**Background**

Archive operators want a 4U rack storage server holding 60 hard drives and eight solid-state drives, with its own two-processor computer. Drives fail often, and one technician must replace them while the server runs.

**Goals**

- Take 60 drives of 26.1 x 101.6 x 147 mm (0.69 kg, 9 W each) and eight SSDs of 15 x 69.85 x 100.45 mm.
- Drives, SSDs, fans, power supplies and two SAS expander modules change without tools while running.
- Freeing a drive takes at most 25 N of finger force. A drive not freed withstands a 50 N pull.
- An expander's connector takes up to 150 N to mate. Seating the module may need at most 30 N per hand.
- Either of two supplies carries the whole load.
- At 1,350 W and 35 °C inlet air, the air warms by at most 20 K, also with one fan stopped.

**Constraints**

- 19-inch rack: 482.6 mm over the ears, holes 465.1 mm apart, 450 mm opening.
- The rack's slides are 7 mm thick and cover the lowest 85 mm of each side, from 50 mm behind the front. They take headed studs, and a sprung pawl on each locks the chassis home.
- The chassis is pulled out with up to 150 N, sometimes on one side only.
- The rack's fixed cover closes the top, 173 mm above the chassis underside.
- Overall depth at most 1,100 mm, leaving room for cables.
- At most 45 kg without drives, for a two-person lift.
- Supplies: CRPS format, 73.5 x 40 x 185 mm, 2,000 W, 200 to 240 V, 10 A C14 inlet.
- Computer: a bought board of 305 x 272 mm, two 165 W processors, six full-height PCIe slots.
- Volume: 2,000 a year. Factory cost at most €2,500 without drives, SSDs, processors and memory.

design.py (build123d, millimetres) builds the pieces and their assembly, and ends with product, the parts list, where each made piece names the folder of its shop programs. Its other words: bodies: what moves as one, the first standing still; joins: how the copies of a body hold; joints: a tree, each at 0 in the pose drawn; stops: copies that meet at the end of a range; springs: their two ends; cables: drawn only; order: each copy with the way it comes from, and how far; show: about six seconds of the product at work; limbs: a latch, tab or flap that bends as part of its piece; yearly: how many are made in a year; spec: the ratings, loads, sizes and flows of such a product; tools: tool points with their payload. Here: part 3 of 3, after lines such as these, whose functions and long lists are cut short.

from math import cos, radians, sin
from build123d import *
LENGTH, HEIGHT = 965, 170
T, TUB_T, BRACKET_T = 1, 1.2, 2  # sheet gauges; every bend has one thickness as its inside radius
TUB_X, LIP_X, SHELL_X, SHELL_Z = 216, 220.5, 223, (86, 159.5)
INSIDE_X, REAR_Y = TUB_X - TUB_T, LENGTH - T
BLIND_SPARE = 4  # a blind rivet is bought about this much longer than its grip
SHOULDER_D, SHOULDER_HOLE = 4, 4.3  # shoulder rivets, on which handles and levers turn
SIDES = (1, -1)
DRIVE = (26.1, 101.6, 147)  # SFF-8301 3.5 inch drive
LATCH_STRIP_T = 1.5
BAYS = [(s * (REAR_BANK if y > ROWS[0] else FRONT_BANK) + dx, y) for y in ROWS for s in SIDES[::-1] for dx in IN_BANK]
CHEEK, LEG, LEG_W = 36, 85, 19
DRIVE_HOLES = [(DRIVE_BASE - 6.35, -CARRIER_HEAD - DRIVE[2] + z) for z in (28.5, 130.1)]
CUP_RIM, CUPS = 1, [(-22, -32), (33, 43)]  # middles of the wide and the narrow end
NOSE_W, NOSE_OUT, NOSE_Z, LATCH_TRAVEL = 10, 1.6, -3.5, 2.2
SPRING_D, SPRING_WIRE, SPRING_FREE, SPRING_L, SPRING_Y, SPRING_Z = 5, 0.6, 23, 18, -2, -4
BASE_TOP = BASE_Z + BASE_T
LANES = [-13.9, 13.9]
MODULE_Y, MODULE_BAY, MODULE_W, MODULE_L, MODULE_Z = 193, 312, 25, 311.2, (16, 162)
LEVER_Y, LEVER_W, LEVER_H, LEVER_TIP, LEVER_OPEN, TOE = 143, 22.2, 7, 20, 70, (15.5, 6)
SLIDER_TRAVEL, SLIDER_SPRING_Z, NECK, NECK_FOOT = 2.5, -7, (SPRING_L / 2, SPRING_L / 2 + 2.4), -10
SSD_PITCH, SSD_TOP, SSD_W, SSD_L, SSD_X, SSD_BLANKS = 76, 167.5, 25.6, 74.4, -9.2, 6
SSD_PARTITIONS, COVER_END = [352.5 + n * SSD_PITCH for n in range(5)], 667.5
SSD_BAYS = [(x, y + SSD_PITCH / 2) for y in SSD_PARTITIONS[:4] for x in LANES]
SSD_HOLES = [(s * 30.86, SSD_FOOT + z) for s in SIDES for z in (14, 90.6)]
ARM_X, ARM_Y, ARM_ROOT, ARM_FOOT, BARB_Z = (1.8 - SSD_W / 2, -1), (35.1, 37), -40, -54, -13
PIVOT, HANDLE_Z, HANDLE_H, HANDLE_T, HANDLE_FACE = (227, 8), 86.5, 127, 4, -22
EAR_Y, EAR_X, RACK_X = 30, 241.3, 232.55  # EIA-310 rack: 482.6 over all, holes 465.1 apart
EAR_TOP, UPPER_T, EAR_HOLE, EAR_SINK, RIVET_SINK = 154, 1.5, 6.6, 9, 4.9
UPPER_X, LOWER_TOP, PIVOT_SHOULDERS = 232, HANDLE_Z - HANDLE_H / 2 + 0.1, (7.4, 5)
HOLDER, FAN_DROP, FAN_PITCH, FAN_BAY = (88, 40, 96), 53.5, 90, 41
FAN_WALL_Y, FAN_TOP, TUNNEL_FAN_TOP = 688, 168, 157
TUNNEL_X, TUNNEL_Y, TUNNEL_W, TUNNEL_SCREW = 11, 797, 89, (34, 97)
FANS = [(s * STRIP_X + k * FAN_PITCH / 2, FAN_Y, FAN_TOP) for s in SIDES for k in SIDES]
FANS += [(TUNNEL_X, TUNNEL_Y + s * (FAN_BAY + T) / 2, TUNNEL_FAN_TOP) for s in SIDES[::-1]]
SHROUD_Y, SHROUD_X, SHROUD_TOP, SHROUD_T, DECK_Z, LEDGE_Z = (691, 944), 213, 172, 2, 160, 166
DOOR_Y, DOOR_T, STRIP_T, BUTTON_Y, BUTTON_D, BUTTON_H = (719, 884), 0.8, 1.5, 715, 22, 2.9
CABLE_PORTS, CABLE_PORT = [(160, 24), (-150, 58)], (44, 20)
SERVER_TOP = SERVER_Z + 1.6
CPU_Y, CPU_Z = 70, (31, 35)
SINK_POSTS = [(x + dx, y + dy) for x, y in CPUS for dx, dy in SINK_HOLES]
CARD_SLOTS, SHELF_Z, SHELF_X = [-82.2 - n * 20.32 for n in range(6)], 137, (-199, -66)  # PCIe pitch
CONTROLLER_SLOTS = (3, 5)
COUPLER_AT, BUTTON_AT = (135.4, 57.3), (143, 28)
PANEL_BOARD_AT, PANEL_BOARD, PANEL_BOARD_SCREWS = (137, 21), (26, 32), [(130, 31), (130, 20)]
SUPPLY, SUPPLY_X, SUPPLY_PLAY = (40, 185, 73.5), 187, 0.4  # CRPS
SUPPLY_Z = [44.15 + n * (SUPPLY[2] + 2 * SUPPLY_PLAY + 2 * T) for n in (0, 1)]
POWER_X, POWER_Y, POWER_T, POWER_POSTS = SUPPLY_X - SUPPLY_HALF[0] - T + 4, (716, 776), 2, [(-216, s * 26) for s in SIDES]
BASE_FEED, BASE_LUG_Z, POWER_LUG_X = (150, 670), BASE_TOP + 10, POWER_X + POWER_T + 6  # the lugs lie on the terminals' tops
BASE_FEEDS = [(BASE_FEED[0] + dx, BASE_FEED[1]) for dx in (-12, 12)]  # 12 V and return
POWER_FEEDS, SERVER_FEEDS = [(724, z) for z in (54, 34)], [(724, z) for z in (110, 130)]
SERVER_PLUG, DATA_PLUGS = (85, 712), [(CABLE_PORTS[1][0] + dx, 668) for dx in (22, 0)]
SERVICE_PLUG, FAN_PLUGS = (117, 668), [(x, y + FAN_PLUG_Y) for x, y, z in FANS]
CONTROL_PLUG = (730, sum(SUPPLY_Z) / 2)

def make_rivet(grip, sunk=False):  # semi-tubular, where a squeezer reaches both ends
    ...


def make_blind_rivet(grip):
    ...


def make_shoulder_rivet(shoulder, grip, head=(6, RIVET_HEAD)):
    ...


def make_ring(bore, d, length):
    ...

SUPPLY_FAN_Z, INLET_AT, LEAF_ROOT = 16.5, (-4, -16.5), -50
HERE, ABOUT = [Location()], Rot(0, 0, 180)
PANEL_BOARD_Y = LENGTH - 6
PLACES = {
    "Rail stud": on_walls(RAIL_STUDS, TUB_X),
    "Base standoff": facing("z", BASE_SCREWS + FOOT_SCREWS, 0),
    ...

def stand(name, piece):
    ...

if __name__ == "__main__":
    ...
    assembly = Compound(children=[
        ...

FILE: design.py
        *stand("Channel rivet", make_blind_rivet(3 * T)),  # Channel rivet
        *stand("Strip rivet", make_rivet(T + LATCH_STRIP_T, sunk=True)),  # Strip rivet
        *stand("Nose rivet", make_rivet(2 * T + LATCH_STRIP_T)),  # Nose rivet
        *stand("Ear rivet", make_rivet(TUB_T + BRACKET_T)),  # Ear rivet
        *stand("Bracket rivet", make_rivet(BRACKET_T + UPPER_T, sunk=True)),  # Bracket rivet
        *stand("Catch rivet", make_rivet(2 * TUB_T)),  # Catch rivet
        *stand("Shell rivet", make_blind_rivet(SHELL_X - INSIDE_X)),  # Shell rivet
        *stand("Shell spacer", make_ring(3.2, 6, SHELL_X - T - TUB_X)),  # Shell spacer

        *stand("Upper pivot", make_shoulder_rivet(PIVOT_SHOULDERS[0], UPPER_T, (8, 1))),  # Upper pivot
        *stand("Lower pivot", make_shoulder_rivet(PIVOT_SHOULDERS[1], BRACKET_T, (8, 1))),  # Lower pivot
        *stand("Wave washer", make_ring(4.3, 9, 0.5)),  # Wave washer
    ])

STEEL, PLASTIC = "galvanised steel DX51D", "PC-ABS V0"
BLACK, ORANGE, BLACK_PAINT = "#26272a plastic", "#f26a12 plastic", "#2e2f33 paint"
FAN_UNIT = "fan 80 x 38 12 V 36 W 130 CFM 800 Pa"
SERVER_UNIT = "two-socket server board 12 V 60 W"
WATTS = 1350  # drives 555, processors 330, fans 215, boards, cards and memory 175, the supplies' loss 75
SUPPLY_UNIT = "CRPS power supply 230 V 2000 W, 12 V out"


def made(material, finish):
    return {"material": material, "finish": finish}


def bought(name, finish, material, grams, **more):
    return {"bought": name, "finish": finish, "material": material, "grams": grams, **more}


def rivet(length, kind="semi-tubular"):
    return bought(f"{kind} rivet 3 x {length}", "zinc steel", "steel", round(0.13 + 0.055 * length, 2), set=True)


def blind_rivet(grip):
    return rivet(round(grip + BLIND_SPARE), "low-head blind")


def shoulder_rivet(shoulder):
    return bought(f"shoulder rivet {SHOULDER_D} x {shoulder}", "zinc steel", "steel", round(0.4 + 0.1 * shoulder, 2), set=True)


def thread(d, start, end, male=False):
    """M3, or 6-32 UNC at 3.5."""
    return {"male": male, "d": d, "pitch": 0.5 if d == 3 else 0.794, "from": list(start), "to": list(end)}


DRIVE_THREADS = [thread(3.5, (x, s * DRIVE[1] / 2, z), (x, s * (DRIVE[1] / 2 - 5), z)) for x, z in DRIVE_HOLES for s in SIDES]
SSD_THREADS = [thread(3, (SSD_X, y, z), (SSD_X + 5, y, z)) for y, z in SSD_HOLES]
POST_THREADS = [thread(3, (x, y, CPU_Z[1]), (x, y, SERVER_TOP + 1)) for x, y in SINK_POSTS]
PLAIN, SUNK = made(STEEL, "zinc steel"), "countersunk semi-tubular"
PIECES = {
    "Tub": PLAIN,
    "Right side shell": PLAIN,
    "Left side shell": PLAIN,
    "Front panel": made(STEEL, BLACK_PAINT),
    "Latch strip": PLAIN,
    "Status bezel": made(PLASTIC, "dark grey plastic"),
    "Light pipe": bought("right-angle light pipe 3 mm with crush ribs", "clear", "PC", 0.1),
    "Handle": made("aluminium A380", BLACK_PAINT),
    "Touch strip": made("PC V0", "#ffa468 plastic"),
    "Right rack ear": PLAIN,
    "Left rack ear": PLAIN,
    "Right upper bracket": PLAIN,
    "Left upper bracket": PLAIN,
    "Right lower bracket": PLAIN,
    "Left lower bracket": PLAIN,
    "Rail catch": PLAIN,
    "Rail stud": bought("knurled self-clinching keyhole stud 4 x 4", "steel", "stainless steel 304", 0.5),
    "Rear panel": PLAIN,
    "Rear bridge": PLAIN,
    "Rear overlay": made("PC V0", BLACK),
    "Retainer nut": {"bought": "CLINCH M3"},
    "Earth nut": {"bought": "CLINCH M3"},
    "Card retainer": PLAIN,
    "Slot blank": made("steel DC01", "nickel"),
    "Supply bay": PLAIN,
    "Front bay wall": {**PLAIN, "set": True},
    "Bay wall": {**PLAIN, "set": True},
    "Right channel wall": PLAIN,
    "Left channel wall": PLAIN,
    "Right duct wall": PLAIN,
    "Left duct wall": PLAIN,
    "Duct cap": PLAIN,
    "Inlet wall": PLAIN,
    "Right baffle": PLAIN,
    "Left baffle": PLAIN,
    "Gap cover": PLAIN,
    "Cage strip": PLAIN,
    "Nose bracket": PLAIN,
    "Nose plate": PLAIN,
    "Module partition": PLAIN,
    "SSD partition": PLAIN,
    "Spine": PLAIN,
    "Carrier": made(PLASTIC, BLACK),
    "Latch": made(PLASTIC, ORANGE),
    "Finger cup": made(PLASTIC, ORANGE),
    "Latch spring": made("stainless steel 304", "steel"),
    "Drive": bought("3.5 in SAS hard drive 12 V 9 W", "dark grey paint", "aluminium A380", 690, threads=DRIVE_THREADS),
    "Drive screw": bought("6-32 undercut flat head screw, 5 mm long", "zinc steel", "steel", 0.4, threads=[thread(3.5, (0, 0, -1.3), (0, 0, -5), male=True)]),
    "SSD carrier": {**made(PLASTIC, BLACK), "set": True},
    "SSD latch": made(PLASTIC, ORANGE),
    "Blank latch": {**made(PLASTIC, BLACK), "folder": "ssd_latch"},
    "SSD": bought("2.5 in SAS SSD 12 V 7 W", "aluminium", "aluminium A380", 140, threads=SSD_THREADS),
    "SSD screw": {"bought": "ISO7380 M3x5"},
    "SSD cover": made("PC V0", "frosted clear"),
    "Module shell": PLAIN,
    "Module lid": PLAIN,
    "Lever": made(STEEL, BLACK_PAINT),
    "Rear slider": made(PLASTIC, ORANGE),
    "Front slider": made(PLASTIC, ORANGE),
    "Module board": made("FR4", "green plastic"),
    "Module standoff": {"bought": "STANDOFF M3x5"},
    "Module screw": {"bought": "ISO7380 M3x5"},
    "Expander": bought("SAS expander chip 15 W", BLACK, "FR4", 12),
    "Expander sink": made("aluminium 6063-T6", "aluminium"),
    "Module rivet": shoulder_rivet(MODULE_W - T),
    "Baseboard": made("FR4", "green plastic"),
    "Floor film": made("PC V0", BLACK),
    "Base standoff": {"bought": "STANDOFF M3x4"},
    "Base screw": {"bought": "ISO7380 M3x6"},
    "Foot screw": {"bought": "ISO7380 M3x6"},
    "Drive socket": bought("SFF-8482 SAS receptacle, upright", BLACK, "PBT-GF30 V0", 2),
    "Module socket": bought("card-edge connector, upright", BLACK, "PBT-GF30 V0", 10),
    "Fan wall": PLAIN,
    "Fan tray": made(STEEL, BLACK_PAINT),
    "Fan divider": PLAIN,
    "Fan holder": made(PLASTIC, ORANGE),
    "Fan": bought(FAN_UNIT, BLACK, "PBT-GF30 V0", 150),
    "Impeller": bought(FAN_UNIT, BLACK, "PBT-GF30 V0", 60),
    "Fan screw": bought("countersunk self-tapping fan screw 5 x 12", "zinc steel", "steel", 1.4,
                        threads=[{"male": True, "d": 5, "pitch": -1.6, "from": [0, 0, -0.9], "to": [0, 0, -12]}]),
    "Fan socket": bought("4-pin blind-mate panel socket, float 1", BLACK, "PBT-GF30 V0", 2),
    "Thumb screw": bought("thumb screw M3x6", "light blue plastic", "steel", 2, threads=[thread(3, (0, 0, 0), (0, 0, -6), male=True)]),
    "Strip nut": {"bought": "CLINCH M3"},
    "Grommet": bought("oval cable grommet 44 x 20", "black rubber", "rubber EPDM", 3),
    "Shroud": made(PLASTIC, BLACK),
    "Tunnel side": PLAIN,
    "Tunnel nut": {"bought": "CLINCH M3"},
    "Fan seat": PLAIN,
    "Tunnel end": PLAIN,
    "Fan door": {**made("PC V0", "frosted clear"), "flexible": True},
    "Door strip": made(STEEL, BLACK_PAINT),
    "Door insert": {"bought": "INSERT M3x4"},
    "Door screw": {"bought": "ISO7380 M3x8"},
    "Shroud screw": {"bought": "ISO7380 M3x6"},
    "Turn button": made(PLASTIC, BLACK),
    "Button washer": bought("wave spring washer 3.2 x 7 x 0.1, free height 1.2, 10 N", "steel", "stainless spring steel 301", 0.03),
    "Button rivet": rivet(4.9),
    "Server board": bought(SERVER_UNIT, "green plastic", "FR4", 1200, threads=POST_THREADS),
    "Port shield": bought(SERVER_UNIT, "steel", "stainless steel 304", 90),
    "Server standoff": {"bought": "STANDOFF M3x25"},
    "Server screw": {"bought": "ISO7380 M3x6"},
    "Processor": bought("server processor 165 W", "nickel", "copper", 110),
    "Processor sink": made("aluminium 6063-T6", "aluminium"),
    "Sink screw": {"bought": "ISO7380 M3x12"},
    "Memory": bought("DDR4 DIMM 5 W", "green plastic", "FR4", 20),
    "Controller": bought("PCIe x8 SAS controller card 12 W", "nickel", "FR4", 130),
    "Card screw": {"bought": "ISO7380 M3x5"},
    "Coupler": bought("RJ45 panel coupler", "nickel", "zinc", 15),
    "Panel board": made("FR4", "green plastic"),
    "Panel standoff": {"bought": "STANDOFF M3x6"},
    "Panel screw": {"bought": "ISO7380 M3x5"},
    "Power switch": bought("tactile switch 6 x 6 with cap", "white plastic", "PA6", 0.5),
    "Supply": bought(SUPPLY_UNIT, "zinc steel", "steel", 950),
    "Supply inlet": bought(SUPPLY_UNIT, BLACK, "PA6 V0", 12),
    "Supply handle": bought(SUPPLY_UNIT, BLACK, "steel", 8),
    "Supply fan": bought(SUPPLY_UNIT, BLACK, "PBT-GF30 V0", 20),
    "Supply latch": bought(SUPPLY_UNIT, "steel", "stainless spring steel 301", 2, flexible=True),
    "Supply tab": bought(SUPPLY_UNIT, "#19b5a5 plastic", PLASTIC, 2),
    "Power board": made("FR4", "green plastic"),
    "Power standoff": {"bought": "STANDOFF M3x4"},
    "Power screw": {"bought": "ISO7380 M3x6"},
    "Supply socket": bought("CRPS card-edge connector, right angle", BLACK, "PBT-GF30 V0", 15),
    "Wall rivet": blind_rivet(2.2),
    "Panel rivet": rivet(2.2),
    "Top rivet": blind_rivet(2),
    "Baffle rivet": rivet(2),
    "Rear rivet": blind_rivet(2),
    "Channel rivet": blind_rivet(3),
    "Strip rivet": rivet(2.5, SUNK),
    "Nose rivet": rivet(3.5),
    "Ear rivet": rivet(3.2),
    "Bracket rivet": rivet(3.5, SUNK),
    "Catch rivet": rivet(2.4),
    "Shell rivet": blind_rivet(8.2),
    "Shell spacer": bought("round spacer 6 x 3.2 x 6", "zinc steel", "steel", 1),
    "Upper pivot": shoulder_rivet(PIVOT_SHOULDERS[0]),
    "Lower pivot": shoulder_rivet(PIVOT_SHOULDERS[1]),
    "Wave washer": {"bought": "DIN137 M4"},
}


def every(*names):
    return [f"{name}-{n + 1}" for name in names for n in range(len(PLACES.get(name, HERE)))]


def some(name, first, count):
    return [f"{name}-{n}" for n in range(first, first + count)]


def step(copies, way=None, travel=30):
    return {"put": copies, "from": list(way), "travel": travel} if way else {"put": copies}


def route(copies, *moves):
    return {"put": copies, "path": [list(move) for move in moves]}


def fasten(name, travel=12, way=1):
    """Steps that put in all copies of a fastener, each along its own axis."""
    ways = {}
    for copy, place in zip(every(name), PLACES[name]):
        ways.setdefault(tuple(round(way * c) for c in Plane(place).z_dir), []).append(copy)
    return [step(copies, axis, travel) for axis, copies in ways.items()]


def group(name, *parts):
    return {"group": name, "steps": list(parts)}


def joined(kind, copies, others):
    """Joins the copies, in equal runs, to the others."""
    return [[copy, others[n * len(others) // len(copies)], kind] for n, copy in enumerate(copies)]


def slide(name, on, moves, at, axis, travel, **more):
    return {"name": name, "type": "slide", "on": on, "moves": moves, "at": list(at), "axis": list(axis), "range": [0, travel], **more}


def hinge(name, on, moves, at, axis, **more):
    return {"name": name, "type": "hinge", "on": on, "moves": moves, "at": list(at), "axis": list(axis), **more}


UP, DOWN, RIGHT, LEFT, FRONT, REAR = (0, 0, 1), (0, 0, -1), (1, 0, 0), (-1, 0, 0), (0, -1, 0), (0, 1, 0)
bodies, joints, stops, springs, limbs, units, latched = {"chassis": ["Tub-1"]}, [], [], [], [], [], []

# Carriers: pinching the latch frees the carrier, which then lifts out.
WORKED = (9, 22)
for n, (x, y) in enumerate(BAYS, 1):
    carrier, latch, screws = f"carrier {n}", f"latch {n}", some("Drive screw", 2 * n - 1, 2)
    units.append(group(carrier, step([f"Carrier-{n}"]), route([f"Latch-{n}"], (0, 2.1, 0), (0, 0, -0.92), (0, 1.9, 0), (0, 0, -LEG)),
                       group(f"cup {n}", step([f"Finger cup-{n}"]), step([f"Latch spring-{n}"], UP, 10)), step([f"@cup {n}"], DOWN, LEG),
                       step([f"Drive-{n}"], DOWN, LEG), step(screws[:1], REAR, 8), step(screws[1:], FRONT, 8)))
    if n not in WORKED:
        row, bank = divmod((n - 1) // 6, 2)
        latched.append([f"Latch-{n}", f"Bay wall-{2 * row + 8 - 8 * bank}" if row else "Latch strip-1", "snap"])
        continue
    bodies[carrier] = [f"Carrier-{n}", f"Finger cup-{n}", f"Latch spring-{n}", f"Drive-{n}", *screws]
    bodies[latch] = [f"Latch-{n}"]
    joints += [slide(carrier, "chassis", carrier, (x, y, HEIGHT), UP, 165, comes_out=True, holds_by="hand", after={latch: LATCH_TRAVEL}),
               slide(latch, carrier, latch, (x, y + CUPS[0][0], HEIGHT + SPRING_Z), REAR, LATCH_TRAVEL)]
    stops += [{"joint": carrier, "at": 0, "between": [f"Drive-{n}", f"Drive socket-{n}"]},
              {"joint": latch, "at": 0, "between": [f"Latch-{n}", f"Carrier-{n}"]},
              {"joint": latch, "at": LATCH_TRAVEL, "between": [f"Latch-{n}", f"Finger cup-{n}"]}]
    springs.append({"copy": f"Latch spring-{n}", "from": [latch, [x, y + SPRING_Y, HEIGHT + SPRING_Z]],
                    "to": [carrier, [x, y + SPRING_Y + SPRING_L, HEIGHT + SPRING_Z]]})

# I/O modules: the sliders free the levers, whose toes then leave the partitions
for n, x in enumerate(LANES, 1):
    module, screws, rivets, spring = f"module {n}", some("Module screw", 4 * n - 3, 4), some("Module rivet", 6 * n - 5, 6), f"Latch spring-{len(BAYS) + n}"
    bodies[module] = [f"{name}-{n}" for name in ("Module shell", "Module lid", "Module board", "Expander", "Expander sink")]
    bodies[module] += some("Module standoff", 4 * n - 3, 4) + screws + rivets + [spring]
    seats, opened = [], {}
    for k, (end, s) in enumerate((("Rear", 1), ("Front", -1))):
        lever, slider, copy = f"{end.lower()} lever {n}", f"{end.lower()} slider {n}", f"Lever-{2 * n - 1 + k}"
        bodies[lever], bodies[slider] = [copy], [f"{end} slider-{n}"]
        joints += [slide(slider, module, slider, (x, MODULE_Y + s * 12, MODULE_Z[1]), (0, -s, 0), SLIDER_TRAVEL),
                   hinge(lever, module, lever, (x, MODULE_Y + s * LEVER_Y, MODULE_Z[1]), (-s, 0, 0), range=[0, LEVER_OPEN], after={slider: SLIDER_TRAVEL})]
        stops += [{"joint": lever, "at": 0, "between": [copy, f"Module shell-{n}"]}, {"joint": lever, "at": LEVER_OPEN, "between": [copy, rivets[2 + k]]}]
        stops += [{"joint": slider, "at": at, "between": [f"{end} slider-{n}", f"Module shell-{n}"]} for at in (0, SLIDER_TRAVEL)]
        seats.append([slider, [x, MODULE_Y + s * SPRING_L / 2, MODULE_Z[1] + SLIDER_SPRING_Z]])
        opened |= {slider: SLIDER_TRAVEL, lever: LEVER_OPEN}
    joints.append(slide(module, "chassis", module, (x, MODULE_Y, HEIGHT), UP, 165, comes_out=True, holds_by="hand", after=opened))
    stops.append({"joint": module, "at": 0, "between": [f"Module board-{n}", f"Module socket-{n}"]})
    springs.append({"copy": spring, "from": seats[0], "to": seats[1]})
    units.append(group(module, step([f"Module shell-{n}"]), step(some("Module standoff", 4 * n - 3, 4), LEFT, 8),
                       group(f"card {n}", step([f"Module board-{n}"]), step([f"Expander-{n}"], RIGHT), step([f"Expander sink-{n}"], RIGHT)),
                       step([f"@card {n}"], RIGHT), step(screws, RIGHT),
                       group(f"sliders {n}", step([spring]), step([f"Rear slider-{n}"], REAR), step([f"Front slider-{n}"], FRONT)),
                       step([f"@sliders {n}"], RIGHT), step(some("Lever", 2 * n - 1, 2), RIGHT), step([f"Module lid-{n}"], RIGHT), step(rivets, RIGHT)))

# SSD carriers: with the cover off, the button bends the barb out of its window.
for n, (x, y) in enumerate(SSD_BAYS, 1):
    carrier, latch, k = f"SSD carrier {n}", f"SSD latch {n}", n - SSD_BLANKS
    if k < 1:
        units.append(group(carrier, step([f"SSD carrier-{n}"]), step([f"Blank latch-{n}"], RIGHT)))
        latched.append([f"Blank latch-{n}", f"SSD partition-{(n + 3) // 2}", "snap"])
        continue
    screws = some("SSD screw", 4 * k - 3, 4)
    bodies[carrier] = [f"SSD carrier-{n}", f"SSD latch-{k}", f"SSD-{k}", *screws]
    limbs.append({"name": latch, "of": f"SSD latch-{k}", "box": [[-SSD_W, 0, ARM_ROOT + 1], [SSD_W, SSD_L, 1]],
                  "at": [x + sum(ARM_X) / 2, y + sum(ARM_Y) / 2, SSD_TOP + ARM_ROOT + 1], "axis": list(RIGHT), "range": [0, 6]})
    joints.append(slide(carrier, "chassis", carrier, (x, y, SSD_TOP), UP, 170, comes_out=True, holds_by="hand", after={"SSD cover": 200, latch: 4}))
    stops.append({"joint": carrier, "at": 0, "between": [f"SSD carrier-{n}", "Baseboard-1"]})
    units.append(group(carrier, step([f"SSD carrier-{n}"]), step([f"SSD latch-{k}"], RIGHT), step([f"SSD-{k}"], RIGHT), step(screws, LEFT, 8)))
bodies["SSD cover"] = ["SSD cover-1"]
joints.append(slide("SSD cover", "chassis", "SSD cover", (0, SSD_PARTITIONS[2], HEIGHT), UP, 200, loose=True))

# Fans lift out by their holders; the two in the tunnel lie under the door
for n, (x, y, z) in enumerate(FANS, 1):
    fan, impeller = f"fan {n}", f"impeller {n}"
    screws = some("Fan screw", 4 * n - 3, 4)
    bodies[fan], bodies[impeller] = [f"Fan holder-{n}", f"Fan-{n}", *screws], [f"Impeller-{n}"]
    under_door = {"after": {"turn button": 180, "door": 85}, "holds_by": "hand"} if n > 4 else {}
    joints += [slide(fan, "chassis", fan, (x, y, z), UP, 115, comes_out=True, **under_door),
               hinge(impeller, fan, impeller, (x, y, z - FAN_DROP), REAR)]
    stops.append({"joint": fan, "at": 0, "between": [f"Fan holder-{n}", f"Fan tray-{(n + 1) // 2}" if n <= 4 else f"Fan seat-{n - 4}"]})
    units.append(group(fan, step([f"Fan holder-{n}"]), step([f"Fan-{n}", f"Impeller-{n}"], FRONT, 45), step(screws, REAR, 15)))
# The turn button's rivet is set to a stop, and a light wave washer under the hub, drawn as pressed, keeps the button where it is put
bodies["turn button"] = ["Turn button-1"]
joints.append(hinge("turn button", "chassis", "turn button", (TUNNEL_X, BUTTON_Y, DECK_Z), UP, holds_by=["Button washer-1", "Turn button-1"]))
limbs.append({"name": "door", "of": "Fan door-1", "box": [[-40, DOOR_Y[0] - 1, DECK_Z - 1], [60, DOOR_Y[1] - 2, DECK_Z + 2]],
              "at": [TUNNEL_X, DOOR_Y[1] - 2, DECK_Z + DOOR_T / 2], "axis": list(LEFT), "range": [0, 85], "after": {"turn button": 180}})

# Supplies: lifting the tab bends the catch out of its seat
SUPPLY_PARTS = ("Supply", "Supply inlet", "Supply handle", "Supply fan", "Supply latch", "Supply tab")
for n, z in enumerate(SUPPLY_Z, 1):
    supply, tab, leaf = f"supply {n}", f"supply tab {n}", f"Supply latch-{n}"
    bodies[supply], bodies[tab] = [f"{name}-{n}" for name in SUPPLY_PARTS[:4]], [leaf, f"Supply tab-{n}"]
    joints += [slide(supply, "chassis", supply, (SUPPLY_X, LENGTH, z), REAR, 200, comes_out=True, after={tab: 3.5}),
               hinge(tab, supply, tab, (SUPPLY_X + 8, LENGTH + LEAF_ROOT, z - SUPPLY[2] / 2 + 1.3), RIGHT, range=[0, 3.5], flexes=leaf)]
    stops.append({"joint": supply, "at": 0, "between": [f"Supply-{n}", f"Supply socket-{n}"]})

# Handles: a wave washer on the lower pivot keeps each where it is put
for n, (side, s) in enumerate((("right", 1), ("left", -1)), 1):
    handle = f"{side} handle"
    bodies[handle] = [f"Handle-{n}", f"Touch strip-{n}"]
    joints.append(hinge(handle, "chassis", handle, (s * PIVOT[0], PIVOT[1], HANDLE_Z), (0, 0, s), range=[0, 90],
                        holds_by=[f"Wave washer-{n}", f"Handle-{n}"]))
    stops += [{"joint": handle, "at": at, "between": [f"Handle-{n}", "Front panel-1"]} for at in (0, 90)]

staked = [[f"Front bay wall-{n}", wall, "stake"] for n in (1, 2) for wall in ("Tub-1", f"Inlet wall-{n}")]
staked += joined("stake", every("Bay wall"), every("Right channel wall", "Left channel wall"))
staked += joined("stake", every("Bay wall"), every("Right duct wall", "Left duct wall"))
staked += joined("stake", every("SSD carrier"), every("Blank latch", "SSD latch"))
joins = (latched + staked + joined("press", every("Rail stud", "Base standoff", "Server standoff"), ["Tub-1"])
         + joined("press", every("Module standoff"), every("Module shell")) + joined("press", every("Power standoff"), every("Supply bay"))
         + joined("press", every("Panel standoff", "Retainer nut", "Earth nut"), ["Rear panel-1"]) + joined("press", every("Strip nut"), every("Cage strip"))
         + joined("press", every("Tunnel nut"), every("Tunnel side") * 2) + joined("press", every("Door insert"), ["Shroud-1"])
         + joined("press", every("Light pipe"), ["Front panel-1"]) + joined("press", every("Memory"), ["Server board-1"])
         + joined("snap", every("Fan socket")[:4], every("Fan tray")) + joined("snap", every("Fan socket")[4:], every("Fan seat"))
         + joined("solder", every("Drive socket", "Module socket"), ["Baseboard-1"]) + joined("solder", every("Supply socket"), ["Power board-1"])
         + joined("solder", every("Expander"), every("Module board")) + joined("solder", every("Power switch"), ["Panel board-1"])
         + joined("glue", every("Expander sink"), every("Expander")) + joined("glue", every("Touch strip"), every("Handle"))
         + [["Port shield-1", "Server board-1", "solder"], ["Floor film-1", "Tub-1", "glue"],
            ["Status bezel-1", "Front panel-1", "glue"], ["Rear overlay-1", "Rear panel-1", "glue"]])

order = [
    step(["Tub-1"]), *fasten("Rail stud", 8), *fasten("Base standoff", 8, -1), *fasten("Server standoff", 30, -1), step(["Floor film-1"], UP, HEIGHT),

    group("baseboard", step(["Baseboard-1"]), step(every("Drive socket", "Module socket"), UP, 15)), step(["@baseboard"], UP, HEIGHT), *fasten("Base screw"),
    step(["Server board-1", "Port shield-1"], UP, HEIGHT), *fasten("Server screw"), step(every("Processor", "Memory"), UP, HEIGHT),
    step(every("Processor sink"), UP, HEIGHT), *fasten("Sink screw"),
    *[route([f"Front bay wall-{n}"], (-2 * s, 0, 0), (0, 0, HEIGHT)) for n, s in enumerate(SIDES, 1)],
    *[route([f"Inlet wall-{n}"], (-2 * s, 0, 0), (0, 0, HEIGHT)) for n, s in enumerate(SIDES, 1)],
    group("cage", step(["Spine-1"]), step(every("Module partition", "SSD partition"), UP, HEIGHT),
          step(["Right channel wall-1"], RIGHT), step(["Left channel wall-1"], LEFT), step(some("Bay wall", 1, 8), RIGHT), step(some("Bay wall", 9, 8), LEFT),
          step(["Right duct wall-1"], RIGHT), step(["Left duct wall-1"], LEFT)),
    step(["@cage"], UP, HEIGHT), *fasten("Foot screw"), step(every("Duct cap"), UP),
    group("gap covers", step(["Gap cover-1"]), step(["Right baffle-1"], DOWN), step(every("Baffle rivet")[::2], UP)), step(["@gap covers"], UP, HEIGHT),
    group("left gap cover", step(["Gap cover-2"]), step(["Left baffle-1"], DOWN), step(every("Baffle rivet")[1::2], UP)), step(["@left gap cover"], UP, HEIGHT),
    *[part for n in (1, 2) for part in (group(f"strip {n}", step([f"Cage strip-{n}"]), step(some("Strip nut", 2 * n - 1, 2), FRONT)),
                                        step([f"@strip {n}"], UP))],
    group("front", step(["Front panel-1"]), step(every("Light pipe"), REAR, 10), step(["Status bezel-1"], FRONT), step(["Latch strip-1"], REAR),
          *fasten("Strip rivet"), step(["Nose bracket-1"], REAR), *fasten("Nose rivet")),
    step(["@front"], FRONT, 40), *fasten("Panel rivet"), step(["Nose plate-1"], UP), *fasten("Top rivet"), *fasten("Channel rivet"),
    group("fan cage", step(["Fan wall-1"]), step(every("Grommet"), REAR), step(every("Fan divider"), FRONT), step(every("Fan tray"), FRONT),
          step(every("Fan socket")[:4], UP, 15)),
    step(["@fan cage"], UP, HEIGHT), *fasten("Thumb screw", 8),
    group("supply bays", step(["Supply bay-1"]), step(["Supply bay-2"], UP), *fasten("Power standoff", 8, -1),
          group("power board", step(["Power board-1"]), step(every("Supply socket"), RIGHT)),
          route(["@power board"], (2, 0, 0), (0, -70, 0)), *fasten("Power screw")),
    step(["@supply bays"], UP, HEIGHT),
    group("rear", step(["Rear panel-1"]), *fasten("Panel standoff", 8, -1), *fasten("Retainer nut"), *fasten("Earth nut"),
          group("panel board", step(["Panel board-1"]), step(["Power switch-1"], REAR)), step(["@panel board"], FRONT), *fasten("Panel screw"),
          step(["Rear overlay-1"], REAR), step(["Coupler-1"], REAR, 35)),
    step(["@rear"], REAR, 40), *fasten("Rear rivet"),
    route(every("Slot blank", "Controller"), (0, 0, 12), (0, -40, 0), (0, 0, HEIGHT)),
    step(["Card retainer-1"], REAR), *fasten("Card screw"), step(["Rear bridge-1"], UP), *fasten("Wall rivet"),
    *[part for n, (side, way) in enumerate((("Right", RIGHT), ("Left", LEFT)), 1) for part in (
        step([f"{side} rack ear-1", f"{side} lower bracket-1", f"Rail catch-{n}"], way), step([f"{side} upper bracket-1"], way))],
    *fasten("Ear rivet"), *fasten("Bracket rivet"), *fasten("Catch rivet"),
    *fasten("Shell spacer"), step(["Right side shell-1"], RIGHT), step(["Left side shell-1"], LEFT), *fasten("Shell rivet"),
    step(every("Handle"), FRONT, 40), step(every("Touch strip"), FRONT), *fasten("Upper pivot"), *fasten("Wave washer"), *fasten("Lower pivot"),
    group("shroud", step(["Shroud-1"]), *fasten("Door insert"), *fasten("Button washer"), step(["Turn button-1"], UP), *fasten("Button rivet"),
          group("tunnel", step(["Tunnel side-1"]), step(every("Fan seat", "Tunnel end"), LEFT), step(["Tunnel side-2"], LEFT),
                *fasten("Tunnel nut"), step(every("Fan socket")[4:], UP, 15)), step(["@tunnel"], DOWN)),
    step(["@shroud"], UP, HEIGHT), *fasten("Shroud screw"),
    *units, step([f"@fan {n + 1}" for n in range(len(FANS))], UP, 115),
    route(["Fan door-1"], (0, 12, 0), (0, 0, 30)), step(["Door strip-1"], UP), *fasten("Door screw"),
    *[step([f"{name}-{n}" for name in SUPPLY_PARTS], REAR, 200) for n in (1, 2)],
    step(["@module 1", "@module 2"], UP, HEIGHT), step([f"@SSD carrier {n + 1}" for n in range(len(SSD_BAYS))], UP, HEIGHT), step(["SSD cover-1"], UP),
    step([f"@carrier {n}" for n in range(1, len(BAYS) + 1) if n not in WORKED], UP, HEIGHT), step([f"@carrier {n}" for n in WORKED], UP, HEIGHT),
]


def cable(d, finish, *points):
    """Through the points, each followed by the way the cable runs there."""
    return {"d": d, "finish": f"{finish} rubber", "through": [["chassis", list(at), list(way)] for at, way in zip(points[::2], points[1::2])]}


# Leads are fastened to the baseboard before the fan cage is lowered, and to the power board from above before the shroud goes on
cables = [cable(2.5, "black", (x, y, z - HOLDER[2] - 11), DOWN, (x, y, SERVER_TOP if y > FAN_WALL_Y else BASE_TOP), DOWN)
          for (x, y), (_, _, z) in zip(FAN_PLUGS, FANS)]
# The 12 V leads end in flat ring lugs and leave along their boards, so that none bends tighter than 3 d; the lugs are not drawn
port_x, port_z = CABLE_PORTS[0]
for colour, s, dx, slant, base, feed, server in zip(("red", "black"), SIDES, (-2, 12), (-1, -0.5), BASE_FEEDS, POWER_FEEDS, SERVER_FEEDS):
    way = (slant, -1, -0.4)
    cables += [cable(8, colour, (POWER_LUG_X, *feed), (0, -1, slant / 2), (port_x + dx, FAN_WALL_Y, port_z), way, (*base, BASE_LUG_Z), way),
               cable(7, colour, (POWER_LUG_X, *server), FRONT, (POWER_LUG_X - 27, 697, server[1]), LEFT,
                     (SERVER_PLUG[0] + 5 * s, SERVER_PLUG[1], SERVER_TOP + 13), DOWN)]
for slot, s, plug in zip(CONTROLLER_SLOTS, SIDES, DATA_PLUGS):
    x, z = CABLE_PORTS[1]
    cables.append(cable(6, "black", (CARD_SLOTS[slot], REAR_Y - 168, 70), FRONT, (x + 8 * s, FAN_WALL_Y, z), FRONT, (*plug, BASE_TOP), DOWN))
cables += [cable(4, "blue", (COUPLER_AT[0], LENGTH - 28, COUPLER_AT[1]), FRONT, (port_x - 16, FAN_WALL_Y, port_z), (-0.5, -1, 0),
                 (*SERVICE_PLUG, BASE_TOP), DOWN),
           cable(3, "black", (BUTTON_AT[0], PANEL_BOARD_Y - 1.6, PANEL_BOARD_AT[1]), FRONT, (110, 935, SERVER_TOP), DOWN),
           # standby power to the server board, which switches the supplies on
           cable(3, "black", (POWER_X + POWER_T, *CONTROL_PLUG), RIGHT, (POWER_X + POWER_T + 14, 710, CONTROL_PLUG[1]), FRONT,
                 (140, 702, 60), LEFT, (110, 725, SERVER_TOP), DOWN)]

spin = {f"impeller {n + 1}": 720 for n in range(len(FANS))}
show = [
    {"light": True, "seconds": 0.4},
    {"move": {"right handle": 90, "left handle": 90, **spin}, "seconds": 1},
    {"move": {"latch 22": LATCH_TRAVEL, "rear slider 1": SLIDER_TRAVEL, "front slider 1": SLIDER_TRAVEL}, "seconds": 0.4},
    {"move": {"rear lever 1": LEVER_OPEN, "front lever 1": LEVER_OPEN}, "seconds": 0.7},
    {"move": {"carrier 22": 150, "module 1": 90, "fan 1": 80}, "seconds": 1.2},
    {"move": {"carrier 22": 0, "module 1": 0, "fan 1": 0}, "seconds": 1.2},
    {"move": {"rear lever 1": 0, "front lever 1": 0, "right handle": 0, "left handle": 0}, "seconds": 0.7},
    {"move": {"latch 22": 0, "rear slider 1": 0, "front slider 1": 0}, "seconds": 0.4},
]

product = {
    "name": "4U 60 + 8 bay storage server",
    "yearly": 2000,
    "pieces": {name: piece if "bought" in piece else {"folder": name.lower().replace(" ", "_"), **piece} for name, piece in PIECES.items()},
    "bodies": bodies, "joins": joins, "joints": joints, "stops": stops, "springs": springs, "limbs": limbs, "order": order,
    "cables": cables, "show": show,
    "spec": {
        "size": [2 * EAR_X, None, SHROUD_TOP], "volts": 230, "watts": WATTS,
        "mates": [["Right rack ear-1", "rack 19 4U"], ["Drive-22", "drive 3.5"], ["SSD-1", "drive 2.5"], ["Supply-1", "CRPS"], ["Supply bay-1", "CRPS bay"],
                  ["Supply inlet-1", "C14"], ["Fan-1", "fan 80"], ["Slot blank-1", "PCIe bracket"], ["Coupler-1", "RJ45 jack"], ["Memory-1", "DIMM"]],
        "swap": {"pull": list(UP), "grip": "Finger cup-22", "release": "latch 22", "tools": False},
        "air": {"in": list(FRONT), "watts": WATTS, "rise": 15},
    },
}
